**Small six-axis arm for tending machines**

**Who needs it and why**
- Workshops that load lathes, presses and test rigs by hand, and lines that assemble or glue small parts.
- They want a small jointed arm that works inside a wet machine, close to its door.

**Work**
- Carries 4 kg, counted at the tool's mounting face.
- Reaches 475 mm from the shoulder joint to the wrist's centre.
- Returns to a taught point within ±0.03 mm.
- The three main joints reach at least 300°/s, the wrist joints 400°/s.
- The base swings at least ±150°. The tool rolls at least ±300°.

**Size and mass**
- No more than 24 kg, for two people to lift.
- No link wider than 220 mm, to pass between door and chuck.
- Base within 190 x 280 mm, with its own connector but without the mating plug.

**Must fit**
- Four M10 bolts on a 140 mm square.
- Tools to ISO 9409-1-31.5-4-M5.
- A separate controller cabinet on 230 V mains, drawing 220 W on average. One electrical plug joins it to the arm, so that a spare arm can be swapped in.
- Four air lines (5 bar) and eight signal wires (30 V, 0.5 A) for the user's gripper, ending on the forearm.

**Surroundings and safety**
- Coolant, oil mist and washing down: IP67.
- If control is lost at full speed with full load, the three main joints must still be stopped near the ends of their range.

**Business**
- 3,000 a year.
- Middle-priced: cost matters, but not at the expense of accuracy or sealing.
- Processes and suppliers are open.

**Design reasoning**

**What the stretched arm asks of each joint**

The worst static case is the arm stretched level. The flange lies 75 mm beyond the wrist's centre, so 4 kg puts 39.2 N x 0.55 m = 21.6 N m on the shoulder joint before the arm's own weight. With drives in every link I estimate 46.7 N m at axis 2 and 20.5 N m at axis 3. Axis 5 sees 39.2 N x 0.075 m = 2.9 N m from the load, about 3.3 N m in all, and axis 4 sees the same when the wrist is bent sideways. Axis 1 carries no weight, only acceleration.

I split the reach into 225 mm of upper arm and 250 mm of forearm, with axis 4 lying 12 mm above axis 3. Stretched, that gives 225 + √(250² + 12²) = 475.3 mm.

Repeatability decides the gearing. A planetary gear with 3 arcminutes of play moves the flange by 0.00087 x 550 = 0.48 mm, far outside ±0.03 mm. I take strain wave reducers, each with a crossed roller bearing that also carries the joint.

**Getting motors inside 220 mm**

The simple layout puts each motor in line with its reducer. At axis 2 the reducer's face lies 45 mm from the middle, and a 110 mm motor behind it ends at 155 mm. The other side needs about 90 mm for hub, cheek, cable loop and cover. That makes 245 mm, so it loses. On axes 2, 3 and 5 I put the reducer in the hub of the link that it moves, lay the motor beside the axis, and join them with a toothed belt under the far cover. A hollow stub in the near cheek carries a support bearing and lets the cables through. Axis 4 has its motor and belt inside the elbow. The arm is then 191 mm across its widest point, the clamp bosses on the shoulder covers.

In the base, a motor in line with axis 1 would block the cables. It stands upright 57.5 mm behind the axis, in a box that also carries the connector. The last motor lies in the wrist body and drives its reducer directly.

Overall ratios are 80, 100, 100, 64, 80 and 50. At top speeds of 450, 360, 360, 550, 450 and 860°/s the first five motors turn at up to 6,000 rpm and the last at about 7,200. The motors allow 6,700, and the 50 W ones 8,000.

Taking the motors' power at 3,000 rpm and 65% efficiency, 400 W gives 1.27 N m x 100 x 0.65 = 83 N m at axis 2, so the reducer's 52 N m is the limit. At axis 3, 150 W gives 31 N m, just what the reducer is rated for. Rated and peak torques are:

- axis 1: 44 / 96 N m
- axis 2: 52 / 107 N m, against 46.7 held
- axis 3: 31 / 54 N m, against 20.5 held
- axis 4: 7 / 18 N m, against 3.3 held
- axis 5: 5.1 / 15 N m, against 3.3 held
- axis 6: 3.7 / 12 N m, loaded only by the tool's offset

Each motor has a brake, so a still arm need not hold itself up with current.

**Six castings and what their dies demand**

Milling the links from solid would waste most of the metal, as they are hollow boxes with 4 mm walls. At 3,000 a year dies are worthwhile, so base, shoulder, upper arm, elbow, forearm and wrist body are die-cast in A380, with one to four slides each. The shape follows: about 1° of draft, 0.6° on long walls and fork faces, and 0.5 mm of stock where reducers, bearings and gaskets sit. Under the base's deck a ring, spokes and a beam carry the arm's moment to the column. In the shoulder a web ties the reducer's housing to the front and rear walls. At axis 2's peak I estimate 58 MPa in the shoulder and 46 MPa in the base, against 70 MPa for long life; strain gauges must confirm it.

The covers are castings too, with 2.5 mm walls. The flat plates are laser-cut, since the volume doesn't pay for stamping tools. Input housings are turned from C45 and the solid input shafts from 42CrMo4. The support stubs are hardened stainless 420, because seal lips run on them in a wet place.

**Keeping coolant out**

Every cover sits on a 1 mm rubber gasket squeezed to 0.8 mm. The rear plate bows between its two rows of screws, so its gasket is 1.5 mm. Lip seals close the turning joints and O-rings the reducers' pilots and faces. Screws that lead from outside into a link carry their own seals; the others end in blind holes. A test port in the base lets every arm be leak-tested.

**Eleven lines through a turning joint**

Hoses outside the arm would snag in a machine door, so everything runs inside. Axis 1 has a hollow input shaft, and in it a liner of 19.5 mm bore that doesn't spin with it. Five motor lines, four air tubes, the signal cable and the battery lead take 148 of its 299 mm². The liner in axis 4 has a 14.5 mm bore and is 57% full. Between them the bundle loops through the near cheeks and the hollow stub of each joint. Clamps on both sides of a joint keep twist away from the plugs. The motor lines are loose cores in a sleeve, as a jacketed cable bears less twist. None of these lines crosses axis 6, so ±360° there costs them no life. A lithium pack in the shoulder keeps the encoders' counts.

**Stopping a runaway**

Axes 1 to 3 get buffered stops about 1° beyond the controller's limits. In normal use they hold the drive's peak: at axis 1, 96 N m on a 60 mm radius is 1.6 kN. In a crash a cheap steel piece should give way before a casting does. The studs of axes 2 and 3 are tempered to fold at about 16 and 6 kN, just under what their sockets bear. For axis 1 a pin under the shoulder meets a padded S355 block, which is renewed from outside the base. There I miss the aim narrowly: the block gives way at about 10.5 kN, but the pin's socket and the block's slot begin to yield at about 10 kN. The block's 6 mm nose must be thinned until it gives way first, and its energy sum below done again.

**Building and mending it**

Reducers 1 to 5 are bolted into their moving links on the bench. The shoulder goes onto the base, its input unit comes up from below, and motor 1 slides in from the rear. The upper arm slides into the shoulder's fork 1 mm off its seat and is drawn over; the elbow, with forearm and wrist attached, follows in the same way. Motor plates slide 1.5 mm each way to tension the belts. The finished harness is threaded last, one plug at a time, and then the covers close. Changing belt 4 means drawing the harness back through the axis 4 liner, which I accept.

**Check against the brief**

- Payload: met at the flange face. Axis 5 has 1.8 N m to spare, so a 4 kg load may sit only about 45 mm beyond the flange.
- Reach: met, 475.3 mm.
- Repeatability: to be tested.
- Speed: met on motor speed, with 310°/s the slowest main joint once axis 1 is capped for the runaway case, and 450°/s the slowest wrist joint.
- Swing and roll: met, ±170° and ±360°.
- Mass: met, about 21 kg; to be weighed.
- Width: met, 191 mm.
- Base: met, 165 x 243 mm over the connector's lever.
- Bolts, tool face, single plug, air and signals: met, with 11 mm holes on a 140 mm square, an ISO 9409-1-31.5-4-M5 flange, one size 6B connector, and four 5 bar tubes and eight 30 V, 0.5 A cores to the forearm.
- 220 W average: to be measured on a real cycle. The 230 V cabinet isn't in this model and has still to be designed.
- IP67: to be tested.
- Runaway: missed on axis 1, and on axis 3 backward, or forward with the forearm rolled. I estimate 83 J at full speed and stretch, against about 55 J in the block. A motor that still pushes with 1.6 kN uses up 55 x 1.6/10.5 = 8 J of that, so it is safe only up to 75% of top speed. Axis 1's driver must therefore cap it at 310°/s, which leaves 83 x (310/450)² = 39 J against 47 and makes long swings slower. On axis 2, and on axis 3 forward while the forearm isn't rolled, I find a small margin on paper but show no sum here: the arm's energy and the motor's push must be set against what the studs absorb. Backward, the stud of axis 3 takes only about 5 of 15 J before the links themselves meet. All three axes need a crash test. Before that, axis 3's two stop ribs must move to meet the stud earlier, so that it can fold fully before links or covers touch, however the forearm is rolled. The controller's limits move with them, and how many degrees of travel this costs has to be worked out. The castings must be inspected after any such blow.
- Volume: not shown. Die casting suits 3,000 a year, but the hours of machining and assembly, and the supply of 18,000 reducers and as many motors, have to be worked out.
- Cost: not costed; parts, dies and labour must be priced before release.

Until axis 3's ribs have moved, two limits rest on software. In the last 6° of the forearm's backward fold, axis 4 must stay at zero. Near the forward limit of axis 3, with the forearm rolled, a cover can touch the upper arm just as the buffer does. Axes 4 to 6 have no hard stops.

The model that follows still has axis 1 at 450°/s, its stop block's nose at 6 mm and axis 3's ribs in their old places. I won't release the arm until all three are changed.

design.py (build123d, millimetres) builds the pieces and their assembly, and ends with product, the parts list, where each made piece names the folder of its shop programs. Its other words: bodies: what moves as one, the first standing still; joins: how the copies of a body hold; joints: a tree, each at 0 in the pose drawn; couples: gears, screws, belts and cables; cables: drawn only; order: each copy with the way it comes from, and how far; show: about six seconds of the product at work; stands: false if it is held, hung or bolted down; mounted: what a wall, door or bench holds; yearly: how many are made in a year; spec: the ratings, loads, sizes and flows of such a product; drives: what moves each axis; tools: tool points with their payload. Part 1 of 5:

FILE: design.py
"""Each link is drawn about its own joint, upper arm upright and forearm level: x to the rear, y to the belt side, z up.
An outline is a list of rounds (u, v, radius), anticlockwise, joined by straight tangents; a negative radius is hollow.
A casting is its outer body less the cores and slides of its die, and then less its list of machined features."""

import math
from collections import defaultdict, namedtuple
from functools import cache

from build123d import *


def slope(degrees):
    return math.tan(math.radians(degrees))


def ring_of(diameter, count, start=0, centre=(0, 0)):
    """The points of a bolt circle."""
    turns = [math.radians(start + 360 * k / count) for k in range(count)]
    return [(centre[0] + diameter / 2 * math.cos(t), centre[1] + diameter / 2 * math.sin(t)) for t in turns]


def oblong(u0, u1, v0, v1, r):
    return [(u0 + r, v0 + r, r), (u1 - r, v0 + r, r), (u1 - r, v1 - r, r), (u0 + r, v1 - r, r)]


def disc(at, d):
    return [(*at, d / 2)]


def other_side(rounds):
    """The mirror image across u = 0, with the metal on the same hand."""
    return [(-u, v, r) for u, v, r in rounds[::-1]]


def all_round(rounds):
    """An outline as a run that ends over its own first side."""
    return [*rounds, *rounds[:2]]


def grid(us, vs):
    return [(u, v) for u in us for v in vs]


# ---------------------------------------------------------------- axes
SHOULDER_HEIGHT = 330
UPPER_ARM_LENGTH = 225
ELBOW_OFFSET = 12
FOREARM_LENGTH = 250
WRIST_LENGTH = 75
POSE = {1: 0, 2: -15, 3: 0, 4: 0, 5: 23, 6: 0}  # degrees, forward and down
# The controller's limits. Axes 1 to 3 have buffered hard stops about 1 degree beyond them; the wrist's axes have none.
# In the last 6 degrees of axis 3's backward fold the controller keeps axis 4 at zero, as the rolled forearm would meet the upper arm.
RANGE = {1: (-170, 170), 2: (-90, 130), 3: (-200, 55), 4: (-170, 170), 5: (-120, 120), 6: (-360, 360)}
SPEED = {1: 450, 2: 360, 3: 360, 4: 550, 5: 450, 6: 860}

# ---------------------------------------------------------------- die castings, fits and threads
DRAFT = 1
SLIDE_DRAFT = 0.6  # on long walls, long bosses and the faces of the forks
STOCK = 0.5  # on machined faces
WALL = 4
RIM = 3  # width of the face under a gasket
BOSS = {3: 3.1, 4: 3.8}  # radius round a tapped hole
COVER_WALL = 2.5
LEAD_IN = 0.5
EDGE_BREAK = 0.3  # on cut edges that a hand meets
SEAL_RAMP = 20  # degrees, DIN 3760: every step of a shaft that passes a lip
RIB, RIB_FILLET = 4, 1.5
SLIP = 0.04  # play of a pilot, off the shaft
CENTRING = 0.01  # play of the two pilots that centre the last motor in its reducer
PRESS = 0.04  # interference, on the shaft
BEARING_GRIP = 0.02  # an N7 seat in aluminium
BEARING_TIGHT = 0.01  # a k5 journal, or an M7 seat in steel; bearings that have both are of clearance C3
PULLEY_PRESS = 0.05  # a driven pulley goes on warm, with retaining compound
BEARING_SLIDE = 0.02  # a g6 journal
GASKET = 1
GASKET_GAP = 0.8  # the gasket, squeezed by a fifth: 1 N m on its M4 screws, 0.4 N m on M3
O_RING_GAP = 0.77  # of the cord
GLAND_WIDTH = {1: 1.3, 1.5: 2}  # by the cord
PITCH = {3: 0.5, 4: 0.7, 5: 0.8, 10: 1, 12: 1}  # ISO metric; M10 and M12 are the fittings' fine threads
CLEARANCE = {3: 3.4, 4: 4.5, 5: 5.5}
HEAD = {3: 5.5, 4: 7, 5: 8.5}
FORK_PLAY = 0.8  # more room on a fork's cable side, so that the link slides in clear of its O-ring
FORK_ASIDE = 1  # the link is held so far off its seat while it slides in
FORK_WAY = {2: (-1, 0, 0), 3: (-1, 0, 1), 5: (-1, 0, 0)}  # where it comes from; the elbow passes over its front stop
MARK = (2, 0.4)  # a zero mark's diameter and depth; each axis has a pair that stand side by side at 0

# ---------------------------------------------------------------- drives
# Short strain wave units with a sealed crossed roller bearing. The circular spline's face is z = 0 and the input comes from below.
Reducer = namedtuple("Reducer", "size series grams od pcd spline bore spline_pcd screw step length wave")
SIZE_20 = Reducer(20, "high-torque", 810, od=90, pcd=84, spline=70, bore=52, spline_pcd=61, screw=4, step=9, length=29, wave=8.5)
SIZE_17 = Reducer(17, "high-torque", 600, od=80, pcd=74, spline=60, bore=44, spline_pcd=52, screw=4, step=6.5, length=26.5, wave=7)
SIZE_14 = Reducer(14, "high-torque", 410, od=70, pcd=64, spline=50, bore=36, spline_pcd=43, screw=3, step=8.5, length=23.5, wave=6)
FLAT_14 = SIZE_14._replace(series="flat", grams=330, step=4.3, length=18)
# A solid input shaft carries the catalogue's wave generator on a flat, held against its collar. The hollow units of axes 1 and 4 come with their hollow input shaft:
# the gear's maker grinds the cam on it, and fits the flexible bearing between a shoulder and a retaining ring.
WAVE_BORE, WAVE_FLAT = {20: 20, 17: 16, 14: 14}, 1
CAM_RETAINER, RETAINER_THICK, HOLLOW_GRAMS = {20: 37, 14: 26}, 0.7, {20: 120, 14: 58}  # diameter of that shoulder and ring; mass of shaft and bearing
SPIGOT = 3.5  # of the input housing, in the circular spline
WAVE_START = 4.5
PILOT = 4.7  # of the outer ring, in the moving link
PILOT_CORD, PILOT_GLAND = 1.5, 3.2  # the O-ring in that pilot, and its groove from the seat
BACK_COVER = 1  # closes the reducer of axis 5 toward the last motor
TUBE_FLANGE, SEAL_PROUD = 1.8, 1  # on the through shafts
TUBE_PLAY, GRIP_THICK = 0.4, 4  # round the cable tube, and the rubber that holds the harness at its end
Bearing = namedtuple("Bearing", "d od width ring")
BEARINGS = {6800: Bearing(10, 19, 5, 12.9), 6803: Bearing(17, 26, 5, 19.9), 6804: Bearing(20, 32, 7, 23.8), 6805: Bearing(25, 37, 7, 28.8),
            6704: Bearing(20, 27, 4, 22.8), 6806: Bearing(30, 42, 7, 33.8)}
BEARING_6800, BEARING_6803, BEARING_6804, BEARING_6805, BEARING_6704, BEARING_6806 = BEARINGS.values()
Seal = namedtuple("Seal", "d od width")
SEAL_10, SEAL_17, SEAL_20, SEAL_25, SEAL_30 = Seal(10, 16, 3), Seal(17, 23, 3), Seal(20, 27, 4), Seal(25, 32, 4), Seal(30, 42, 4)
SHAFT_SEALS = {seal.d: seal for seal in (SEAL_10, SEAL_17, SEAL_20, SEAL_25, SEAL_30)}
SEAL_GAP = 0.3  # beside a bearing
# Round-tooth belts: pitch, width, pitch line to land, back, groove radius and depth, pulley face and flange, the driven pulley's teeth
Belt = namedtuple("Belt", "pitch width land back groove depth face flange driven")
BELT_5M = Belt(5, 10, 0.57, 1.1, 1.6, 2.2, 11, 1.5, driven=28)
BELT_3M = Belt(3, 6, 0.38, 0.8, 0.95, 1.3, 7, 0.8, driven=32)
PULLEY_HUB = 0.5  # bears on the inner ring
PULLEY_BORE = {25: 24.5, 20: 19.5, 17: 16}  # by the journal
# Servo motor flanges of 60 and 40 square; belt: from the flange to the belt's middle; plate: as thick as the screws that go into it; plug: the power plug's width
Frame = namedtuple("Frame", "side corner pilot proud pcd screw holes ear shaft reach belt plate plug")
FRAME_60 = Frame(60, 80, 50, 3, 70, 5, 4, 7, 14, 17, 15, 5, 10)
FRAME_40 = Frame(40, 53, 30, 2.5, 46, 4, 2, 4, 8, 10.8, 9, 4, 7)
# Shaft ends with a DIN 6885 key; rise: of the hub's keyway over the bore. A screw and a washer draw the pulley's hub onto the shaft's shoulder.
ShaftEnd = namedtuple("ShaftEnd", "key length rise hub screw screw_length washer thick")
SHAFT_ENDS = {14: ShaftEnd(5, 12, 2.3, 22, 5, 12, 20, 3.5), 8: ShaftEnd(3, 6, 1.4, 14, 3, 8, 12, 2)}
WAVE_END = SHAFT_ENDS[14]._replace(washer=25)  # the screw and washer that clamp the wave generators of axes 2 and 3
SHAFT_SHOULDER, END_GAP = 0.5, 0.3  # beyond the motor's pilot; between the shaft's end and its washer
Motor = namedtuple("Motor", "frame length socket watts grams flat", defaults=[0])
MOTOR_400, MOTOR_150 = Motor(FRAME_60, 110, 96, 400, 1550), Motor(FRAME_40, 100, 88, 150, 720)
MOTOR_100, MOTOR_50 = Motor(FRAME_40, 84, 58, 100, 580), Motor(FRAME_40, 66, 42, 50, 430)
WRIST_MOTOR = MOTOR_50._replace(frame=FRAME_40._replace(reach=11.9), socket=9, flat=3.5)  # with an oil seal, a plug-in lead, and a flat in place of the key
MOTOR_SOCKET = 4  # stands out from the side
# Each motor has three keyed, latched plugs in a row. Power: phases and earth, 2 x 2 contacts 3 mm apart (400 W: 4.2), 250 V 5 A (9 A).
# Brake: 2 contacts, 24 V. Encoder: 2 x 4 contacts 1.5 mm apart, 50 V, for three pairs and their screen.
BRAKE_PLUG, ENCODER_PLUG, PLUG_HEIGHT = 4, 6, 8  # two widths, and the height of all
CREEPAGE, PLUG_GAP = 3, 0.5  # between the power plug and the others, and between those
WRIST_PLUGS, WRIST_CLAMP = 6, 23.5  # the last motor's plugs lie flat on its side, so high; its lead's clip, from its flange
# face: where the circular spline bears on the fixed link; wall, flange, boss: the input housing behind that face;
# bore: of the input shaft; teeth: the belt's; pinion: the motor pulley's; through: the harness runs through the input shaft
Drive = namedtuple("Drive", "reducer ratio face wall flange boss bearing bore belt teeth pinion motor through")
DRIVES = {
    1: Drive(SIZE_20, 80, 156, 7, 4, 15, BEARING_6805, 22, BELT_5M, 51, 28, MOTOR_400, True),
    2: Drive(SIZE_20, 100, 45, 7, 4, 15, BEARING_6805, 0, BELT_5M, 73, 28, MOTOR_400, False),
    3: Drive(SIZE_17, 100, 53.4, 7, 3, 22, BEARING_6803, 0, BELT_3M, 111, 32, MOTOR_150, False),
    4: Drive(SIZE_14, 50, -60, 5, 2.5, 30, BEARING_6804, 17, BELT_3M, 49, 25, MOTOR_100, True),
    5: Drive(FLAT_14, 80, 39.3, 3.3, 2.2, 5.5, BEARING_6803, 0, BELT_3M, 91, 32, MOTOR_50, False),
}
HOUSING_FLAT = 19.5  # the input housing of axis 4 is cut away beside the reducer of axis 3
WRIST_RATIO = 50
SADDLE_PITCH = 33  # of a cable saddle's screws
CLIP_WALL, CLIP_WIDTH = 1.2, 8  # lined P-clips
WRIST_CLIP, LEAD_CLIP, BUNDLE_CLIP = 4, 4.5, 18  # their bores
SLOT_TRAVEL = 1.5  # each way, to tension a belt: the motor is pulled by a spring balance while its screws are tightened
PLATE_PAD = 14.6  # clears a plate's ear over that travel
Stub = namedtuple("Stub", "flange thick pcd spigot wall length bore bearing seal")
ARM_STUB = Stub(48, 2.5, 40, 32, 8, 21.3, 24, BEARING_6806, SEAL_30)
WRIST_STUB = Stub(36, 2.5, 29, 22, 5, 15, 14, BEARING_6704, SEAL_20)
SHOULDER_PAD, ARM_PAD = -53, -61  # y of the stubs' flanges
STUB_CORD, STUB_GLAND = 1.5, 1.5  # the O-ring on a stub's spigot, and its groove from the flange
LID_D, LID_FLANGE, LID_STEP, LID_THICK, LID_PRESS = 94, 98, 2, 7, 0.1
SOCKET_FACES = {1: 0, 2: 180, 3: 270, 4: 90, 5: 0, 6: 270}  # degrees about each motor's axis


def pitch_radius(belt, teeth):
    return teeth * belt.pitch / math.tau


def centre_distance(drive):
    big, small = pitch_radius(drive.belt, drive.belt.driven), pitch_radius(drive.belt, drive.pinion)
    free = drive.teeth * drive.belt.pitch - math.pi * (big + small)
    return (free + math.sqrt(free ** 2 - 8 * (big - small) ** 2)) / 4


def belt_level(drive):
    """The belt's middle, behind the reducer's face."""
    return drive.boss + PULLEY_HUB + drive.belt.flange + drive.belt.face / 2


def motor_level(drive):
    """The motor's flange, behind the reducer's face: beyond the belt on a through shaft, else short of it."""
    return belt_level(drive) + (1 if drive.through else -1) * drive.motor.frame.belt


def spline_holes(reducer, centre=(0, 0)):
    return ring_of(reducer.spline_pcd, 8, 22.5, centre)


def input_holes(number):
    return [p for p in spline_holes(DRIVES[number].reducer) if number != 4 or p[0] > -HOUSING_FLAT]


def clip_offset(bore):
    """From a P-clip's screw to the middle of its loop."""
    return HEAD[3] / 2 + 0.6 + CLIP_WALL + bore / 2


def outer_holes(number):
    holes = ring_of(DRIVES[number].reducer.pcd, 12, 15 if number == 4 else 0)
    return [p for p in holes if abs(p[1]) > 25] if number == 5 else holes  # the last motor lies between the two groups


def motor_below(number, u, axis_level):
    return u, axis_level - math.sqrt(centre_distance(DRIVES[number]) ** 2 - u ** 2)


MOTOR_AT = {1: (centre_distance(DRIVES[1]), 0), 2: motor_below(2, 35, SHOULDER_HEIGHT), 3: motor_below(3, 26, UPPER_ARM_LENGTH),
            4: motor_below(4, 0, ELBOW_OFFSET), 5: (centre_distance(DRIVES[5]) - FOREARM_LENGTH, 0)}
AXIS_AT = {1: (0, 0), 2: (0, SHOULDER_HEIGHT), 3: (0, UPPER_ARM_LENGTH), 4: (0, ELBOW_OFFSET), 5: (-FOREARM_LENGTH, 0)}
PLATE_SCREWS = {1: grid((17, 37), (-40, 40)), 2: [(-3, 247), (76, 228), (77, 204)], 3: [(-3, 113), (50.3, 101.5), (40, 141)],
                4: [(-30, -14), (-31, 14), (3, 41.5)], 5: grid((-174, -147), (-28, 28))}

# ---------------------------------------------------------------- base
FOOT_PITCH = 140
FOOT_THICK = 12
FOOT_CORNER, FOOT_ROUND = 75.5, 7
FOOT_SPOT, FOOT_SPOT_LEVEL = 22, FOOT_THICK - 0.8  # for an ISO 7089 M10 washer
FOOT_HOLE = 11
FOOT_HOLES = [(sx * FOOT_PITCH / 2, sy * FOOT_PITCH / 2) for sx, sy in ((1, -1), (1, 1), (-1, 1), (-1, -1))]
FOOT_SIDE = [(FOOT_CORNER, FOOT_CORNER, FOOT_ROUND), (-FOOT_CORNER, FOOT_CORNER, FOOT_ROUND), (-FOOT_CORNER, 64.5, FOOT_ROUND), (-77, 50, -FOOT_ROUND)]
FOOT = FOOT_SIDE + [(x, -y, r) for x, y, r in FOOT_SIDE[::-1]]
FOOT_DOWELS, FOOT_DOWEL = [(-49, -75), (49, 75)], 6
FOOT_LUGS = (-32, 32)  # x of the datum lugs on each side
LUG_TOP, LUG_FACE = 20, 82
FRONT_LUG = 26  # y
COLUMN_R = 67
BASE_TOP = 155
BASE_STEP = (22, 3)  # the rim round the shoulder is lower in front of this x, by so much
BOX_HALF = 57
BOX_END = 121
COLUMN = [(0, 0, COLUMN_R), (46, 12 - COLUMN_R, 12), (68, -BOX_HALF - 12, -12), (BOX_END - 1, 3.2 - BOX_HALF, 3.2),
          (BOX_END - 1, BOX_HALF - 3.2, 3.2), (68, BOX_HALF + 12, -12), (46, COLUMN_R - 12, 12)]
BASE_ROOM = [(0, 0, COLUMN_R - WALL), (45, 12 - COLUMN_R, 8), (62, -49.5, 4), (62, 49.5, 4), (45, COLUMN_R - 12, 8)]
BASE_CEILING = 150.5
# Under the deck a ring round the reducer's pad, spokes to the column and a beam across the mouth of the box carry the arm's moment
DECK_RING, DECK_SPOKES, DECK_BEAM, DECK_RIB_FOOT = 75, (0, 47, 90, 120, 150), 49, 141.5  # the ring's bore, degrees on each side, the beam's x, z clear of the motor's pulley
BOTTOM_PLATE = [(-37, -42, 30), (38, -52, 20), (69, -49, 7), (69, 49, 7), (38, 52, 20), (-37, 42, 30)]
BOTTOM_SCREWS = [(x, way * y) for x, y in ((-62, 23), (-36, 56.5), (4, 66.8), (42, 66.8), (70.5, 36)) for way in (-1, 1)]
BOTTOM_THICK, BOTTOM_RECESS, FOOT_POCKET = 3, 4, 8
REAR_PLATE = oblong(-55, 55, 1, 154.5, 3)
REAR_ROOM = [(-49, 10, 4), (49, 10, 4), (48, 147.3, 4), (-48, 147.3, 4)]
REAR_SCREWS = grid((-50.3, 50.3), (6.5, 55, 101, 149.5))
REAR_THICK = 4
# The plate bows between its two rows of screws, so its gasket is thicker than the others, and no wider below than above
REAR_GASKET, REAR_OPENING = 1.5, [(-49, 8, 4), (49, 8, 4), *REAR_ROOM[2:]]
# The stop of axis 1 is a key of ductile S355 in a slot of the column, renewed from outside. Its padded nose holds the drive's peak torque.
# In a fast overrun the nose yields and is replaced, and the slot and the pin's socket are inspected.
BLOCK_SEAT, BLOCK_THICK, BLOCK_SLOT, BLOCK_SCREW, BLOCK_ROOT = -55.2, 10, 16, (0, 143), (0, 130)
BLOCK_NOSE, BLOCK_TOP, BLOCK_GRIP, PAD_THICK = 6, 163, 4.7, 1.5
TEST_PORT, TEST_SEAT = (58, 145), -56.2  # x, z and y of the leak test screw
CONNECTOR_AT = (-19, 46.5)  # y, z
# Heavy-duty connector, size 6B: flange 43 x 80, holes 32 x 70, cut-out 35 x 48
CONNECTOR_EDGE, CONNECTOR_WINDOW = oblong(-21.5, 21.5, -40, 40, 4), oblong(-17.5, 17.5, -24, 24, 3)
CONNECTOR_HOLES = grid((-16, 16), (-35, 35))
EARTH_POST = (-30, -32)
AIR_INLETS = grid((35,), (36, 54, 72, 90))

# ---------------------------------------------------------------- shoulder
HUB_R = 52
SHOULDER_RIM = 68
SHOULDER_HALF = 93
SHOULDER_FLOOR = 165.5
SHOULDER_FRONT, SHOULDER_REAR = -69, 91  # at the rim
SHOULDER_BULGE = (2.5, 2.3)  # more at the middle, front and rear; flatter in front, or the wall would be too thick to cast
SHOULDER_CROWN = (6, 380)  # the cover's face: x of its ridge, radius
SHOULDER_EDGE = 12
SHOULDER_FORK = 44.3
SHOULDER_CROTCH = [(-95, 217, 26), (-70, 223, 24), (-50, 233, 19), (-30, 247, 11), (-10, 258, 5), (10, 262.5, 4),
                   (40, 261, 4), (68, 258, 4), (85, 250, 6), (110, 228, 10)]  # x, floor, corner radius; its rear clears the neck with the stop run home
SHOULDER_SCREWS = [(0, 375), (-44.5, 325), (-41.5, 247), (-61.5, 191), (22, 172.5), (83.5, 191), (66, 256.5), (46, 332)]
SHOULDER_LUGS = [(-8, 272), (18, 272)]
SKIRT_R = 53
STOP_POCKETS = [(-34.5, 274, 313), (49, 277, 312)]  # in the near cheek: x of the pocket's back, z from and to
STOP_WALLS = (3, 5)  # round those pockets, and behind their stop faces
STOP_PLAY = 0.9  # between a buffer and its stop face at the controller's limit
PIN_D, PIN_END = 10, 155.8
STOP_PIN_AT, STOP_PIN_SHANK, STOP_PIN_GRIP = (60, 0), 16, 23
BULKHEAD = (48, 4.4)  # half width and thickness of the web that ties the housing of reducer 1 and the pin's socket to the front and rear walls
CHEEK_RIBS, CHEEK_RIB_TOP = [((-20, 305), (-39, 248)), ((24, 308), (65, 263))], 60  # x, z from the pad of reducer 2 to the fork's root; y
ZERO_PIN_AT, ZERO_PIN_SEAT, ZERO_PIN_LENGTH = (78, -55), 168.3, 11  # over the base's zero mark
SHOULDER_SADDLE = (-12, 284, -61)  # x, z, y of its bed
BATTERY_LEVEL = -62

# ---------------------------------------------------------------- upper arm
HUB_HALF = 43.5
ARM_RIM = 74
ARM_HALF = 91
ARM_EDGE = 8
ARM_CROWN = (12, 500)
ARM_BACK = 64
NECK_BACK = ARM_BACK + 1  # on the parting line
ARM_FORK = 52.3
ARM_BELLY = (22, 113.5, 43)
ARM_CHEEK = [ARM_BELLY, (-40, 165, 102), (0, UPPER_ARM_LENGTH, 50), (-78.5, 160, -50)]
ARM_CROTCH = [(-55, 74, 26), (-32, 82, 26), (-20, 95, 23), (-12, 111, 16), (-4, 126, 8), (6, 135.5, 5), (22, 139.5, 4),
              (43, 140.3, 4), (52, 138, 4), (62, 131, 6), (72, 118, 8)]
ARM_FLARE = 55  # the fork's rear mouth opens on this radius, clear of the forearm's covers with the stop run home
ARM_SCREWS = [(0, 268), (-42.5, 229), (-22, 169), (-13.5, 105), (29, 78.5), (57.5, 116), (53, 181), (39.5, 243)]
ARM_LUGS = [(12, 175), (37, 175)]
HUB_MARK = (-20, 0)  # y, z of the zeroing hole in the hub's front
ARM_STUDS = [(-4, 61), (42, 58)]
# A stop stud is solid 42CrMo4, pressed in up to its collar. Its core folds before the casting yields, and is tapped for a puller.
# Axis 2: 16 kN; the shank crosses the neck and bears in both walls (17 kN). Axis 3: 6 kN, in a blind socket (7 kN), under a thicker buffer.
STUD, STUD_COLLAR = (14, 8), 1  # over its polyurethane buffer; the collar's height
Stud = namedtuple("Stud", "core puller shank grip tip length")
AXIS_2_STUD, AXIS_3_STUD = Stud(8.5, 4, 13, 9, 10, 81.3), Stud(6.5, 3, 10, 15.5, 0, 15.5)  # shanks
STUD_RIBS = [oblong(-46, -34.6, 48.5, 70.5, 2), oblong(35.5, 46, 48.5, 69, 2)]  # y, z; along both walls of the neck
STUD_WALL, STUD_TIP, TIP_PLAY = 4.5, 3, 0.2  # round a shank; the length that bears in the far wall, and its play
ARM_STUD_SEAT = 0.3 - HUB_HALF
ARM_SADDLE = (16, 158, -61.5)
HATCH = oblong(-42, 42, 22, 108, 5)  # y, z
NECK_HALF = 39.3
HATCH_SCREWS = [p for p in grid((-37, 0, 37), (27, 65, 103)) if p != (0, 65)]
HATCH_THICK, HATCH_SEAT = 3, 60
HATCH_BACKING = [(oblong(47.5, 66, 98.5, 107, 1), 42), (oblong(HATCH_SEAT - 3, 67, 92, 114.5, 1), 45.5)]  # x, z and half width of the metal behind its top screws and its land
ARM_CLIP = (-10.5, 71.5, 22.5)  # y, z and x of the boss for motor 3's clip, clear of the front stud's shank
ELBOW_STOPS = [(44, -28, 162, 180), (42, 49.6, 178, 199)]  # a rib in the fork for each end of axis 3: x and z, from and to
ELBOW_STOP_FACE = -47  # y
ELBOW_STOP_ANGLE, ELBOW_STOP_R = RANGE[3][1] + 1, 57  # the buffer meets the front rib's end squarely at this angle; that face reaches so far from axis 3
BARREL_WAY, TONGUE_NOSE, TONGUE_TOP = 50.3, -21.5, 180.6  # that rib is hollowed to this radius round the elbow's barrel; x and z of the slide's tongue that forms it

# ---------------------------------------------------------------- elbow
ELBOW_FRONT, ELBOW_REAR = DRIVES[4].face, 44
BARREL_R = 49.5
BARREL_HALF = 51.5
ELBOW_ROWS = [(ELBOW_FRONT - STOCK, 43.5, -29, 53, 20), (-44, 44, -32, 53.3, 19), (-22, 44.5, -43.5, 53.6, 17), (0, 45, -47.5, 54, 15),
              (ELBOW_REAR + STOCK, 45.5, -48.5, 54.5, 14)]  # x, half width, bottom, top, corner radius
ELBOW_ROOM = [(-54.5, 39.4, -24, 48.6, 16), (-44, 39.7, -27.5, 48.9, 15), (-22, 40.2, -41.6, 49.4, 11.5), (0, 40.7, -44.1, 49.9, 10),
              (ELBOW_REAR + 2, 41.8, -44.8, 50.5, 9)]
ELBOW_TAIL = [(50, 56), (72, 4)]  # the cover's sloping back
ELBOW_SCREWS = grid((-37, 37), (47,)) + grid((-25.5, 25.5), (-43,))
ELBOW_STUD = (-53, 0)
ELBOW_STUD_SEAT = -43.5
ELBOW_STUD_FLOOR = ELBOW_STUD_SEAT + AXIS_3_STUD.length + 0.3
ELBOW_CLIP = (-10.5, 44.5, 36)  # y, z and x of the boss for the harness's clip
MARK_PAD = (6, 11, 2.5)  # half width, length and height of the pads for the zero marks, on each side of the forearm's seam

# ---------------------------------------------------------------- forearm
FOREARM_REAR = -60.8
FOREARM_R = 42
FOREARM_RIM = 44
FOREARM_HALF = 57
FOREARM_EDGE = 10
FOREARM_FORK = 38.4
FOREARM_SIDE = [(-FOREARM_LENGTH, 0, FOREARM_R), (-91, 15 - FOREARM_R, 15), (-91, FOREARM_R - 15, 15)]
FOREARM_ROOM = [(-187.5, 0, 9), (-176, -32.5, 5), (-92.2, -34.5, 3), (-92.2, 34.5, 3), (-176, 32.5, 5)]
FOREARM_BEVEL = [(-102, FOREARM_HALF), (-76, 48)]
BEVEL_HALF, BEVEL_EDGE = FOREARM_R + 1, 15  # the bevel's sides are rounded, and pass between the upper arm's cheeks
FOREARM_CROTCH = [(-183.5, 42), (-201.5, 9)]
FOREARM_SCREWS = [(-286, 0), *[(x, s * z) for x, z in ((-238, 36), (-161, 36), (-91.5, 30)) for s in (1, -1)]]
FOREARM_LUGS = [(-210, 25), (-210, -25)]
FOREARM_ZERO, FOREARM_ZERO_BOSS = (0, -41.5, -184), (8.4, 17)  # for the zeroing pin, under the crotch: y, z, x of its tip; diameter and length
WRIST_LEAD = (-37, -18)  # y, z of the line on which the last motor's lead is clipped and plugged
FOREARM_CLIP, IN_LINE_AT, IN_LINE_FOOT, IN_LINE_FLOOR = -162, -138, 15, 1  # x of both; the plug holder's screw from that line, and its wall
PORT_X = -121
PORT_BLOCK = oblong(PORT_X - 31, PORT_X + 31, -17, 17, 5)
PORT_WINDOW = oblong(PORT_X - 20, PORT_X + 20, -13, 13, 5)
PORT_SCREWS = grid((PORT_X - 25.5, PORT_X + 25.5), (-11, 11))
AIR_OUTLETS = grid((PORT_X - 14, PORT_X + 14), (-7, 7))
PORT_SEAT, PORT_FLANGE, PORT_THICK = 39.2, 3, 8
PORT_THREAD, PORT_BACKING = 5.2, 30.5  # depth of its screws' threads, and z of the ribs that keep them blind

# ---------------------------------------------------------------- wrist
WRIST_R = 40.5
WRIST_HALF = 37.7
WRIST_FRONT = -42
WRIST_ZERO = (-37, -26)  # boss for the zeroing pin
WRIST_PAD = (5, -39, -27, 37)  # behind the ring: half width, x from and to, top
RING_D = 70
RING_END, NOSE_END, NOSE_D = 62, 65.5, 63  # from the wrist centre
RING_SEAMS = (54, 58)  # between the rings of the last reducer
RING_SCREWS = [ring_of(SIZE_14.pcd, 1, quarter + turn)[0] for quarter in (0, 90, 180, 270) for turn in (27, 41, 55, 69)]
ADAPTER_THICK = 4
ADAPTER_PILOT = (57.8, 3.5)  # in the wrist body
WRIST_THREAD, WRIST_FLOOR = 6.1, 9  # depth of the threads for the reducer of axis 5, and the floor that keeps them blind
WRIST_GLAND = 34.3  # y of the groove for the O-ring round the reducer of axis 5
# ISO 9409-1-31.5-4-M5
FLANGE_D, FLANGE_PCD, FLANGE_RECESS, FLANGE_RECESS_DEPTH, FLANGE_DOWEL, FLANGE_THICK = 40, 31.5, 20, 6, 5, 9


# ================================================================ outlines and drafted bodies
def point(axis, u, v, w):
    """u and v across an axis, w along it."""
    return Vector(*{"x": (w, u, v), "y": (u, w, v), "z": (u, v, w)}[axis])


def bends(rounds, inset=0):
    """For each round of an outline: its centre, its radius, and the first, middle and last point of its arc."""
    rounds = [(u, v, r - inset if r else 0) for u, v, r in rounds]
    headings = [math.atan2(b[1] - a[1], b[0] - a[0]) + math.asin((a[2] - b[2]) / math.dist(a[:2], b[:2]))
                for a, b in zip(rounds, rounds[1:] + rounds[:1])]
    for k, (u, v, r) in enumerate(rounds):
        come, go = headings[k - 1], headings[k]
        turn = (go - come) % math.tau if r >= 0 else -((come - go) % math.tau)
        yield (u, v), r, [(u + r * math.sin(h), v - r * math.cos(h)) for h in (come, come + turn / 2, go)]


def outline(rounds, axis="z", level=0, inset=0):
    """The closed wire of an outline, at a level along an axis."""
    if len(rounds) == 1:
        u, v, r = rounds[0]
        return Wire.make_circle(r - inset, Plane(point(axis, u, v, level), point(axis, 1, 0, 0), point(axis, 0, 0, 1)))
    arcs = [(r, [point(axis, *p, level) for p in ends]) for _, r, ends in bends(rounds, inset)]
    edges = []
    for (r, ends), (_, following) in zip(arcs, arcs[1:] + arcs[:1]):
        edges += [Edge.make_three_point_arc(*ends)] if r else []
        edges.append(Edge.make_line(ends[2], following[0]))
    return Wire(edges)


def drafted(rounds, axis, start, end, draft=DRAFT, inset=0):
    """An outline drawn from start to end along an axis; it shrinks on the way by the draft, or grows if that is negative."""
    if not draft:
        return Solid.extrude(Face(outline(rounds, axis, start, inset)), point(axis, 0, 0, end - start))
    shrink = abs(end - start) * slope(draft)
    return Solid.make_loft([outline(rounds, axis, start, inset), outline(rounds, axis, end, inset + shrink)], ruled=True)


def peg(at, d, axis, start, end, draft=DRAFT):
    return drafted(disc(at, d), axis, start, end, draft)


def prism(corners, axis, start, end):
    return drafted([(u, v, 0) for u, v in corners], axis, start, end, 0)


def slab(axis, start, end):
    """All that lies between two levels."""
    return prism([(-700, -700), (700, -700), (700, 700), (-700, 700)], axis, start, end)


def flowing(rows, count):
    """Rows of sizes at even steps, on a curve that passes through the given rows and never overshoots them."""
    steps = [math.dist(a, b) for a, b in zip(rows, rows[1:])]
    rates = [[(v - u) / h for u, v in zip(a, b)] for a, b, h in zip(rows, rows[1:], steps)]
    slopes = [rates[0], *([2 * p * q / (p + q) if p * q > 0 else 0 for p, q in zip(a, b)] for a, b in zip(rates, rates[1:])), rates[-1]]
    for i in range(count):
        s, k = i * sum(steps) / (count - 1), 0
        while k < len(steps) - 1 and s > steps[k]:
            s, k = s - steps[k], k + 1
        t, h = s / steps[k], steps[k]
        yield [(1 + 2 * t) * (1 - t) ** 2 * a + t * (1 - t) ** 2 * h * p + t * t * (3 - 2 * t) * b + t * t * (t - 1) * h * q
               for a, b, p, q in zip(rows[k], rows[k + 1], slopes[k], slopes[k + 1])]


def ridged(half, bottom, top, r):
    """A rounded section whose top and bottom fall away from the parting by the draft."""
    fall = (half - r) * slope(1.2 * DRAFT)
    return [(0, bottom, 0), (half - r, bottom + fall + r, r), (half - r, top - fall - r, r),
            (0, top, 0), (r - half, top - fall - r, r), (r - half, bottom + fall + r, r)]


def fork_gap(crotch, half, top, wall=0, flare=math.inf):
    """The room between two cheeks, as its front and rear slide form it; with a wall, the metal round that room. flare: the radius on which its rear mouth opens."""
    split = max(range(len(crotch)), key=lambda k: crotch[k][1])
    halves = []
    for rows in (crotch[:split + 1], crotch[split:]):
        rows, sections = list(flowing(rows, 4 * len(rows))), []
        for k, (x, floor, r) in enumerate(rows):
            before, after = rows[max(k - 1, 0)], rows[min(k + 1, len(rows) - 1)]
            steep = 1 if x == crotch[split][0] else math.hypot(1, (after[1] - before[1]) / (after[0] - before[0]))
            wide, low, r = half + abs(x - crotch[split][0]) * slope(SLIDE_DRAFT) + wall, floor - wall * steep, r + wall
            wide += max(x - crotch[split][0], 0) ** 2 / (2 * flare)
            keel = [(0, low - wide * slope(DRAFT), 0)] if wall else []
            near = -wide - FORK_PLAY
            sections.append(outline([(near + r, low + r, r), *keel, (wide - r, low + r, r), (wide, top, 0), (near, top, 0)], "x", x))
        halves.append(Solid.make_loft(sections))
    return halves


def crowned(side_wall, crown, height, edge):
    """A cover's body: its side wall closed by a barrelled face, with a rounded edge."""
    ridge, radius = crown
    body = side_wall & Solid.make_cylinder(radius, 900, Plane((ridge, height - radius, -300), (0, -1, 0), (0, 0, 1)))
    face = max(body.faces(), key=lambda f: f.center().Y)
    return body.solid().fillet(edge, face.edges())


def toward_edge(rounds, at, r, taper=0):
    """A round that runs out through the nearest side of an outline: a boss with its web, or a screw's open recess."""
    edge = outline(rounds).closest_points(Vertex(*at, 0))[0]
    way = (edge - Vector(*at)).normalized() * (math.dist(at, (edge.X, edge.Y)) + 1)
    return [(*at, r), (at[0] + way.X, at[1] + way.Y, r - taper)]


def shadow(at, r, end):
    """A round boss with the rib behind it that a slide cannot core out, as far as u = end."""
    return [(*at, r), (end, at[1], r + abs(end - at[0]) * slope(DRAFT))]


# ================================================================ machined features
# Each belongs to a side, such as "+y", from which the tool comes; levels are coordinates along that axis.
Skim = namedtuple("Skim", "note level path")
Pocket = namedtuple("Pocket", "note outlines floor")
Undercut = namedtuple("Undercut", "note at d level bore width", defaults=[3])  # cut from within a bore
Seat = namedtuple("Seat", "note at d top bottom in_line", defaults=[False])  # IT7, with a lead-in; in_line: bored through the seat opposite
FarLead = namedtuple("FarLead", "note at d level")  # a lead-in at a bore's far end, cut from within the bore
Drill = namedtuple("Drill", "note points d top depth jig", defaults=[False])
Ream = namedtuple("Ream", "note points d top depth")
Sink = namedtuple("Sink", "note points m top depth")  # clearance hole with the countersink of ISO 10642
Tap = namedtuple("Tap", "note points m top depth jig", defaults=[False])  # jig: out of the mill's reach
Mouth = namedtuple("Mouth", "note points d top jig", defaults=[False])  # the broken edge of a hole
# The broken edge of a face, along runs: open outlines with the metal on their left. fall: the face's draft, each way from u = 0.
Break = namedtuple("Break", "note runs level fall", defaults=[0])
Die = namedtuple("Die", "skin cores slides")
OUTSIDE = 200


def sign_of(side):
    return 1 if side[0] == "+" else -1


def spun(profile, side="+z", at=(0, 0), level=0):
    """A profile of (radius, height) revolved about a line along an axis."""
    solid = Solid.revolve(Face(Wire.make_polygon([(r, 0, h) for r, h in profile])), 360, Axis.Z)
    return Plane(point(side[1], *at, level), point(side[1], 1, 0, 0), point(side[1], 0, 0, sign_of(side))).location * solid


def drill_point(d, depth):
    return [(d / 2, -depth), (0, -depth - d / 2 * slope(31))]


def tap_drill(tap):
    """Diameter and full depth of the hole before it is tapped."""
    return round(tap.m - PITCH[tap.m], 2), tap.depth + 2 * PITCH[tap.m]


def removed(side, cut):
    """The solids that a feature takes away."""
    axis, up = side[1], sign_of(side)
    match cut:
        case Skim():
            return [slab(axis, cut.level, cut.level + up * OUTSIDE)]
        case Pocket():
            return [drafted(rounds, axis, cut.floor, cut.floor + up * OUTSIDE, 0) for rounds in cut.outlines]
        case Undercut():
            return [peg(cut.at, cut.d, axis, cut.level, cut.level - up * cut.width, 0)]
        case Seat():
            r, depth = cut.d / 2, abs(cut.top - cut.bottom)
            return [spun([(0, 0.6), (r + LEAD_IN + 0.6, 0.6), (r, -LEAD_IN), (r, -depth), (0, -depth)], side, cut.at, cut.top)]
        case FarLead():
            r = cut.d / 2 + LEAD_IN
            return [spun([(0, -0.1), (r + 0.1, -0.1), (r - 1, 1), (0, 1)], side, cut.at, cut.level)]
        case Break():  # cut by the program, and left out of the solid
            return []
        case Mouth():
            r = cut.d / 2 + EDGE_BREAK
            profile = [(0, 0.1), (r + 0.1, 0.1), (0, -r)]
        case Drill() | Ream():
            profile = [(0, 0.6), (cut.d / 2, 0.6), *drill_point(cut.d, cut.depth)]
        case Sink():
            hole, head = CLEARANCE[cut.m], 2.24 * cut.m + 0.2
            profile = [(0, 0.1), (head / 2 + 0.1, 0.1), (hole / 2, (hole - head) / 2), *drill_point(hole, cut.depth)]
        case Tap():
            core, depth = tap_drill(cut)
            profile = [(0, 0.6), (cut.m / 2, 0.6), (cut.m / 2, -cut.depth), (core / 2, -cut.depth), *drill_point(core, depth)]
    return [spun(profile, side, at, cut.top) for at in cut.points]


def machine(cuts):
    """Takes a list of features, side by side, out of the part being built."""
    for side, features in cuts.items():
        add([solid for cut in features for solid in removed(side, cut)], mode=Mode.SUBTRACT)


def as_cast(die):
    with BuildPart() as casting:
        add(die.skin)
        for _, steel in die.cores + die.slides:
            add(steel, mode=Mode.SUBTRACT)
    return casting.part


def machined(die, cuts):
    with BuildPart() as piece:
        add(as_cast(die))
        machine(cuts)
    return piece.part


def reducer_core(reducer, axis, at, mouth, seat):
    """The cored room for a reducer: wide at the mouth, and down to the pilot and the seat with their stock."""
    way = 1 if mouth > seat else -1
    return peg(at, reducer.od + 4, axis, mouth + way, seat + way * PILOT).fuse(peg(at, reducer.od - 0.7, axis, mouth, seat + way * STOCK))


def pilot_gland(reducer, at, level):
    return Undercut("O-ring groove", at, reducer.od + 2 * O_RING_GAP * PILOT_CORD, level, reducer.od, GLAND_WIDTH[PILOT_CORD])


def reducer_seat(number, at, way, seat, wall):
    """The O-ring in the pilot keeps water from the seat and its screw holes."""
    reducer = DRIVES[number].reducer
    return [Pocket("reducer face", [disc(at, reducer.od - 0.4)], seat), Seat("reducer pilot", at, reducer.od, seat + way * PILOT, seat),
            pilot_gland(reducer, at, seat + way * PILOT_GLAND),
            Tap("reducer screws", [(at[0] + u, at[1] + v) for u, v in outer_holes(number)], 3, seat, wall + 1, True)]


def input_seat(number, up, face=True):
    """The fixed link's wall between circular spline and input housing, cut from the side that "up" points to."""
    drive, at = DRIVES[number], AXIS_AT[number]
    reducer, behind = drive.reducer, drive.face + up * drive.wall * (1 if face else -1)
    top, bottom = (behind, drive.face) if face else (drive.face, behind)
    return [Pocket("flange seat" if face else "reducer face", [disc(at, reducer.spline + 4)], top),
            Seat("input housing bore", at, reducer.bore, top, bottom - up * 2),
            Drill("reducer screws", [(at[0] + up * u, at[1] + v) for u, v in input_holes(number)], CLEARANCE[reducer.screw], top, drive.wall + 1.5),
            Undercut("reducer face" if face else "flange seat", at, reducer.spline + 3, bottom, reducer.bore),
            *([] if face else [FarLead("lead-in for the housing's O-ring", at, reducer.bore, bottom)])]


def zero_mark(at, level):
    return Drill("zero mark", [at], MARK[0], level, MARK[1], True)


def tube_seat(seal, seat, way):
    """The cable tube's flange goes in up to a shoulder, and the shaft seal after it."""
    floor = seat + way * (seal.width - SEAL_PROUD + TUBE_FLANGE)
    return [Pocket("tube shoulder", [disc((0, 0), seal.od - 0.4)], floor), Seat("seal and cable tube", (0, 0), seal.od, seat, floor)]


def stud_seat(points, level):
    return Pocket("stud seat", [disc(p, STUD[0] + 0.6) for p in points], level)


def stub_seat(stub, at, level):
    """The screws' holes stay blind in the thicker cheeks."""
    return [Seat("stub bore", at, stub.spigot, level, level + stub.wall + 2.5, True),
            Tap("stub screws", ring_of(stub.pcd, 4, 45, at), 3, level, 4.3 if stub is ARM_STUB else stub.wall + 2)]


def support_seat(stub, mouth, flange):
    """Seal and bearing side by side in one bore on the cable side."""
    return [Pocket("bearing shoulder", [disc((0, 0), stub.bearing.od - 0.4)], flange + stub.length),
            Seat("bearing and seal", (0, 0), stub.bearing.od - BEARING_GRIP, mouth, flange + stub.length)]


def plate_seat(number, level, m, spot=PLATE_PAD):
    return [Pocket("motor plate pads", [disc(p, spot) for p in PLATE_SCREWS[number]], level),
            Tap("motor plate screws", PLATE_SCREWS[number], m, level, 2 * m + 1, True)]


def saddle_screws(saddle):
    return [(saddle[0] + u, saddle[1]) for u in (-SADDLE_PITCH / 2, SADDLE_PITCH / 2)]


def saddle_bed(saddle, root):
    return drafted([(*p, BOSS[3]) for p in saddle_screws(saddle)], "y", saddle[2], root, -2 * DRAFT)

# ================================================================ base
BASE_POSTS = DRIVES[1].face - motor_level(DRIVES[1]) + FRAME_60.plate


def base_step():
    """What lies over the lower part of the column's rim; the cheeks of the stop block's slot stay at full height."""
    cheek, level = BLOCK_SLOT / 2 + WALL + 1, BASE_TOP - BASE_STEP[1]
    with BuildPart() as step:
        add(drafted(oblong(-80, BASE_STEP[0], -80, 80, 1), "z", level, BASE_TOP + 3, -5 * DRAFT))
        add(peg((0, 0), 2 * SKIRT_R, "z", level - 1, BASE_TOP + 4, 5 * DRAFT), mode=Mode.SUBTRACT)
        add(drafted(oblong(-90, -40, -cheek, cheek, 1), "z", level - 1, BASE_TOP + 4, 5 * DRAFT), mode=Mode.SUBTRACT)
    return step.part


def block_slot(more):
    """The stop block's slot, grown all round."""
    half, top = BLOCK_SLOT / 2 + more, BASE_TOP + 5
    side = drafted([(*BLOCK_ROOT, half - 0.4), (0, top, half + 0.3)], "x", -75, BLOCK_SEAT + more + 1, 0)
    return side & drafted(oblong(-80, BLOCK_SEAT + more + 0.2, -20, 20, 1), "z", top, BLOCK_ROOT[1] - half, DRAFT)


def deck_ribs():
    """The ribs under the deck, with their fillets."""
    with BuildPart() as deck:
        with BuildSketch(Plane.XY.offset(BASE_CEILING)) as plan:
            for spoke in DECK_SPOKES:
                length = DECK_BEAM / math.cos(math.radians(spoke)) if spoke < 90 else COLUMN_R + 15
                for turn in {spoke, -spoke}:
                    Rectangle(length, RIB, rotation=turn, align=(Align.MIN, Align.CENTER))
            with Locations((DECK_BEAM, 0)):
                Rectangle(RIB, 2 * COLUMN_R + 15)
            Circle(DECK_RING / 2 + RIB + 1)
        extrude(plan.sketch, amount=DECK_RIB_FOOT - BASE_CEILING, taper=2 * DRAFT)
        add(peg((0, 0), 3 * COLUMN_R, "z", BASE_CEILING, BASE_TOP, 0))
        fillet([edge for edge in deck.edges().filter_by_position(Axis.Z, BASE_CEILING - 0.01, BASE_CEILING + 0.01) if edge.length < 4 * COLUMN_R], RIB_FILLET)
        add([peg((DECK_BEAM - RIB / 2, way * DECK_BEAM), 2 * RIB, "z", BASE_CEILING + 0.5, DECK_RIB_FOOT, 2 * DRAFT) for way in (1, -1)])  # ejector pads, where spoke and beam meet
        add(peg((0, 0), DECK_RING + 1, "z", DECK_RIB_FOOT - 1, DRIVES[1].face - DRIVES[1].wall - STOCK, 3 * DRAFT), mode=Mode.SUBTRACT)
    return deck.part


@cache
def base_die():
    pad, face = DRIVES[1].reducer.spline + 3, DRIVES[1].face
    with BuildPart() as skin:
        add(drafted(COLUMN, "z", -STOCK, BASE_TOP, SLIDE_DRAFT))
        add(drafted(FOOT, "z", -STOCK, FOOT_THICK, 1.5 * DRAFT))
        add(peg((0, 0), 2 * COLUMN_R + 4.4, "z", FOOT_THICK - 0.5, FOOT_THICK + 4, 35))
        add([peg(p, FOOT_SPOT, "z", FOOT_THICK + 0.1, FOOT_SPOT_LEVEL, 10) for p in FOOT_HOLES], mode=Mode.SUBTRACT)
        add([drafted(oblong(x - 7, x + 7, *sorted((way * 55, way * LUG_FACE)), 1.5), "z", FOOT_THICK - 1, LUG_TOP, 1.5 * DRAFT)
             for x in FOOT_LUGS for way in (1, -1)])
        add(drafted(oblong(-69.5, -50, FRONT_LUG - 4.5, FRONT_LUG + 4.5, 1.5), "z", FOOT_THICK - 1, LUG_TOP + 6, 1.5 * DRAFT))
        add(peg((0, 0), pad - 1, "z", face + STOCK, BASE_TOP - 0.5, -60))
        add(base_step(), mode=Mode.SUBTRACT)
        add(block_slot(-STOCK), mode=Mode.SUBTRACT)
    with BuildPart() as hollows:  # under the foot, the lugs and the floor of the box
        add(drafted(oblong(-66, 77.5, -77.5, 77.5, 6), "z", -2, FOOT_POCKET, 3 * DRAFT))
        add([drafted(oblong(x - 4, x + 4, *sorted((way * (66.5 if x > 0 else 61), way * 72.5)), 1.5), "z", -2, LUG_TOP - 4, 2 * DRAFT) for x in FOOT_LUGS for way in (1, -1)])
        keep = [COLUMN, *(disc(p, FOOT_SPOT + 1) for p in FOOT_HOLES), *([(*p, 5.5), (p[0], 1.1 * p[1], 5.5)] for p in FOOT_DOWELS),
                *([(*p, 3.5), (0.8 * p[0], 0.8 * p[1], 3.5)] for p in BOTTOM_SCREWS), *([(x, way * 77, 4.5), (x, way * 90, 4.5)] for x in FOOT_LUGS for way in (1, -1))]
        add([drafted(rounds, "z", -3, FOOT_POCKET + 0.5, -2 * DRAFT, 0.3) for rounds in keep], mode=Mode.SUBTRACT)
        add(drafted(oblong(79, BOX_END - 4, 4 - BOX_HALF, BOX_HALF - 4, 3), "z", -2, 2.5, 3 * DRAFT))
    boss = [(TEST_PORT[0] + u, TEST_SEAT + v, r) for u, v, r in ((-9, -6.5, 1), (4.5, -7, 1), (3.5, 4.5, 2), (-2.5, 4.5, 2))]
    port = drafted(boss, "z", TEST_PORT[1] - 5, BASE_TOP, -2 * DRAFT)
    with BuildPart() as room:
        add(drafted(BASE_ROOM, "z", -2, BASE_CEILING, 0.8 * DRAFT))
        add(drafted(oblong(-80, BASE_STEP[0] + WALL, -80, 80, 1), "z", BASE_CEILING - BASE_STEP[1], BASE_TOP, -3 * DRAFT)
            - peg((0, 0), 2 * (SKIRT_R - WALL), "z", BASE_CEILING - BASE_STEP[1], BASE_TOP, 5 * DRAFT), mode=Mode.SUBTRACT)
        add(block_slot(WALL), mode=Mode.SUBTRACT)
        add(drafted(oblong(-56, BLOCK_SEAT + 15.5, -3.8, 3.8, 2), "z", BLOCK_SCREW[1] - 4, BASE_TOP, -DRAFT), mode=Mode.SUBTRACT)
        add(port, mode=Mode.SUBTRACT)
        add(drafted(BOTTOM_PLATE, "z", -2, BOTTOM_RECESS - STOCK, 3 * DRAFT, 0.2))
        add(deck_ribs(), mode=Mode.SUBTRACT)
        add([peg(p, 8, "z", BASE_POSTS - STOCK, BASE_TOP, -DRAFT) for p in (*PLATE_SCREWS[1], EARTH_POST)], mode=Mode.SUBTRACT)
        add(peg((0, 0), SIZE_20.bore - 0.7, "z", face - 10, face + STOCK))
        add(hollows.part)
        add([peg(p, FOOT_HOLE - 0.6, "z", -2, FOOT_THICK + 1, 1.5 * DRAFT) for p in FOOT_HOLES])
        add([peg(p, 5.4, "z", -2, FOOT_THICK + 1) for p in FOOT_DOWELS])
    with BuildPart() as box:
        add(drafted(REAR_ROOM, "x", BOX_END + 4, 60, SLIDE_DRAFT))
        add([drafted(toward_edge(REAR_ROOM, p, BOSS[4]), "x", BOX_END + 5, 59, -SLIDE_DRAFT) for p in REAR_SCREWS], mode=Mode.SUBTRACT)
        add([drafted([(y, 3, BOSS[3]), (y, 9, BOSS[3])], "x", x + BOSS[3], 59, -DRAFT) for x, y in BOTTOM_SCREWS[-2:]], mode=Mode.SUBTRACT)
        add(port, mode=Mode.SUBTRACT)
    return Die(skin.part, [("-z", room.part)], [("+x", box.part)])


BASE_CUTS = {
    "-z": [Skim("foot", 0, oblong(-66, 104, -66, 66, 5)), Skim("floor of the box", 0, oblong(72, 78, -30, 30, 2)),
           Pocket("recess for the bottom plate", [[(u, v, r + 0.3) for u, v, r in BOTTOM_PLATE]], BOTTOM_RECESS),
           Drill("foot bolts", FOOT_HOLES, FOOT_HOLE, 0, FOOT_THICK + 1),
           Ream("dowel holes", FOOT_DOWELS, FOOT_DOWEL, 0, FOOT_THICK + 2),
           Tap("bottom plate screws", BOTTOM_SCREWS, 3, BOTTOM_RECESS, 5),
           *plate_seat(1, BASE_POSTS, 4, 21),
           Pocket("earth point", [disc(EARTH_POST, 21)], BASE_POSTS), Tap("earth screw", [EARTH_POST], 4, BASE_POSTS, 9, True)],
    "+z": [*input_seat(1, 1, False), Mouth("foot bolts", FOOT_HOLES, FOOT_HOLE, FOOT_SPOT_LEVEL, True), Mouth("dowel holes", FOOT_DOWELS, FOOT_DOWEL, FOOT_THICK, True)],
    "+x": [Skim("rear face", BOX_END, oblong(-48, 48, 8, 148, 5)), Tap("rear plate screws", REAR_SCREWS, 4, BOX_END, 9),
           Break("top edge of the rear face", [[(BOX_HALF, BASE_TOP, 0), (-BOX_HALF, BASE_TOP, 0)]], BOX_END)],
    "-y": [Pocket("leak test port", [[(*TEST_PORT, 4.5), (TEST_PORT[0], BASE_TOP + 2, 4.5)]], TEST_SEAT), Tap("leak test screw", [TEST_PORT], 4, TEST_SEAT, 9),
           Pocket("zero mark", [oblong(ZERO_PIN_AT[0] - 2.5, ZERO_PIN_AT[0] + 2.5, 146, 160, 2.2)], -54.4),
           Tap("datum lugs", [(x, FOOT_THICK + 1) for x in FOOT_LUGS], 4, -LUG_FACE, 6.5)],
    "-x": [Tap("datum lug", [(FRONT_LUG, FOOT_THICK + 6)], 4, -69.4, 4.5, True),
           Pocket("slot for the stop block", [[(*BLOCK_ROOT, BLOCK_SLOT / 2), (0, BASE_TOP + 2, BLOCK_SLOT / 2)]], BLOCK_SEAT),
           Tap("stop block screw", [BLOCK_SCREW], 5, BLOCK_SEAT, 8.5)],
}


def make_base():
    return machined(base_die(), BASE_CUTS)


# ================================================================ shoulder
def shoulder_side(y=SHOULDER_RIM):
    """The shoulder seen from the side, at y from its middle: the belly swells toward the middle."""
    front, rear = (end + way * bulge * (1 - (y / SHOULDER_RIM) ** 2)
                   for end, way, bulge in zip((SHOULDER_FRONT, SHOULDER_REAR), (-1, 1), SHOULDER_BULGE))
    return [(front + 24, SHOULDER_FLOOR + 24, 24), (rear - 23, SHOULDER_FLOOR + 23, 23), (rear - 24, 226, 22), (83.5, 262, -11),
            (0, SHOULDER_HEIGHT, HUB_R + 0.3), (-68.5, 255, -20), (front + 22, 208, 22)]


def rim_of(rounds, level, more=0):
    """An outline as the draft has left it at its rim."""
    return [(u, v, r - level * slope(DRAFT) - more) for u, v, r in rounds]


SHOULDER_EDGE_LINE = rim_of(shoulder_side(), SHOULDER_RIM)
ARM_EDGE_LINE = rim_of(ARM_CHEEK, ARM_RIM)
FOREARM_EDGE_LINE = rim_of(FOREARM_SIDE, FOREARM_RIM)


def stop_pockets(wall=0, behind=0):
    """Where the upper arm's studs enter the near cheek, from the front and from the rear.
    The stop face lies across each pocket's lower corner, square to the buffer's path."""
    for way, (back, low, high), stud, limit in zip((-1, 1), STOP_POCKETS, ARM_STUDS, RANGE[2][::-1]):
        pocket = drafted(oblong(-HUB_HALF - STUD[1] - 0.8 - wall, -30, low - wall, high + wall, 2 + wall), "x", back - way * behind, back + way * 70, -DRAFT)
        at_limit = Pos(0, 0, SHOULDER_HEIGHT) * Rot(0, math.degrees(math.atan2(*stud)) - limit, 0)
        yield pocket & (at_limit * slab("x", way * (STUD[0] / 2 + STOP_PLAY + behind), -way * OUTSIDE))


def cheek_room(way, edge, rim, screws, gap, pad):
    """The core that hollows one side of a forked link, round the fork's wall, its screw bosses and the pad on its axis."""
    at, d, level = pad
    with BuildPart() as room:
        add(drafted(edge, "y", way * (rim + 1), 0, SLIDE_DRAFT, RIM))
        for half in gap:
            add(half, mode=Mode.SUBTRACT)
        add([drafted(toward_edge(edge, p, BOSS[4], 1.8), "y", way * (rim + 2), -way, -SLIDE_DRAFT) for p in screws], mode=Mode.SUBTRACT)
        add(peg(at, d, "y", way * (level + STOCK), way * (level - 6), -10), mode=Mode.SUBTRACT)
    return room.part


SHOULDER_SEAT = DRIVES[1].face + SIZE_20.length
SHOULDER_PLATE = DRIVES[2].face + motor_level(DRIVES[2])


@cache
def shoulder_die():
    drive, seat = DRIVES[2], SHOULDER_SEAT
    levels = [(SHOULDER_RIM + STOCK) * k / 3 for k in range(4)]
    half = Solid.make_loft([outline(shoulder_side(y), "y", y, y * slope(DRAFT)) for y in levels])
    with BuildPart() as skin:
        add([half, half.mirror(Plane.XZ)])
        add(peg((0, 0), 2 * SKIRT_R, "z", DRIVES[1].face, SHOULDER_FLOOR + 3, 0))
    housing = peg((0, 0), 2 * SKIRT_R - 3, "z", SHOULDER_FLOOR, seat + 8, 0) & drafted(ridged(60, 150, seat + 6.5, 1), "x", -60, 60, 0)
    bulkhead = drafted(ridged(BULKHEAD[0], seat + 6.5 - BULKHEAD[1], seat + 6.5, 1), "x", SHOULDER_FRONT - 5, SHOULDER_REAR + 5, 0)
    pin_boss = peg(STOP_PIN_AT, STOP_PIN_SHANK + 2 * STUD_WALL, "z", SHOULDER_FLOOR, seat + 4, 0)
    gap, cores = fork_gap(SHOULDER_CROTCH, SHOULDER_FORK, 400, WALL), []
    for side, pad, bore, plate in (("+y", SIZE_20.spline + 2, SIZE_20.bore, SHOULDER_PLATE),
                                   ("-y", ARM_STUB.flange + 1, ARM_STUB.spigot, BATTERY_LEVEL)):
        way = sign_of(side)
        with BuildPart() as room:
            add(cheek_room(way, SHOULDER_EDGE_LINE, SHOULDER_RIM, SHOULDER_SCREWS, gap, (AXIS_AT[2], pad, drive.face + drive.wall if way > 0 else -SHOULDER_PAD)))
            add([housing, bulkhead, pin_boss], mode=Mode.SUBTRACT)
            add(peg((SKIRT_R - 4.5, seat + 9.2), 8, "y", 0, way * (BULKHEAD[0] + 1), -SLIDE_DRAFT))  # a flute thins the metal where they meet
            add([drafted(toward_edge(shoulder_side(), p, BOSS[4], 1.8) if p[0] > 0 else [(*p, BOSS[4]), (p[0], p[1] + 10, BOSS[4])], "y",
                         plate + way * STOCK, -way, -SLIDE_DRAFT) for p in PLATE_SCREWS[2]], mode=Mode.SUBTRACT)
            if way > 0:
                add([drafted([(*p, RIB / 2) for p in ends], "y", CHEEK_RIB_TOP, SHOULDER_FORK + WALL - 0.5, -2 * DRAFT) for ends in CHEEK_RIBS], mode=Mode.SUBTRACT)
                add(drafted([(*CHEEK_RIBS[1][1], 3), (*SHOULDER_SCREWS[6], 3.5)], "y", CHEEK_RIB_TOP, SHOULDER_FORK + WALL - 0.5, -2 * DRAFT), mode=Mode.SUBTRACT)  # fills the sharp corner beside the rear wall
            else:
                x, y = ZERO_PIN_AT
                add(drafted([(x, ZERO_PIN_SEAT - 2, PIN_D / 2 + 2), (x, ZERO_PIN_SEAT + 7.2, 3.4)], "y", y - PIN_D / 2 - 2, 1, -SLIDE_DRAFT), mode=Mode.SUBTRACT)
                add([*stop_pockets(*STOP_WALLS), saddle_bed(SHOULDER_SADDLE, -46)], mode=Mode.SUBTRACT)
            add(peg(AXIS_AT[2], bore - 0.7, "y", way * 55, way * 43))
        cores.append((side, room.part))
    under = reducer_core(SIZE_20, "z", (0, 0), DRIVES[1].face, seat).fuse(peg((0, 0), SEAL_25.od - 4, "z", seat - 1, seat + 8))
    pin_hole = peg(STOP_PIN_AT, STOP_PIN_SHANK - 0.4, "z", DRIVES[1].face - 1, SHOULDER_FLOOR + STOP_PIN_GRIP - STOCK, SLIDE_DRAFT)
    forks = [half.fuse(pocket) for half, pocket in zip(fork_gap(SHOULDER_CROTCH, SHOULDER_FORK, 400), stop_pockets())]
    return Die(skin.part, cores, [("-x", forks[0]), ("+x", forks[1]), ("-z", under), ("-z", pin_hole)])


def rim_cuts(way, edge, rim, screws, m):
    return [Skim("cover rim", way * rim, edge), Tap("cover screws", screws, m, way * rim, 2 * m + 2)]
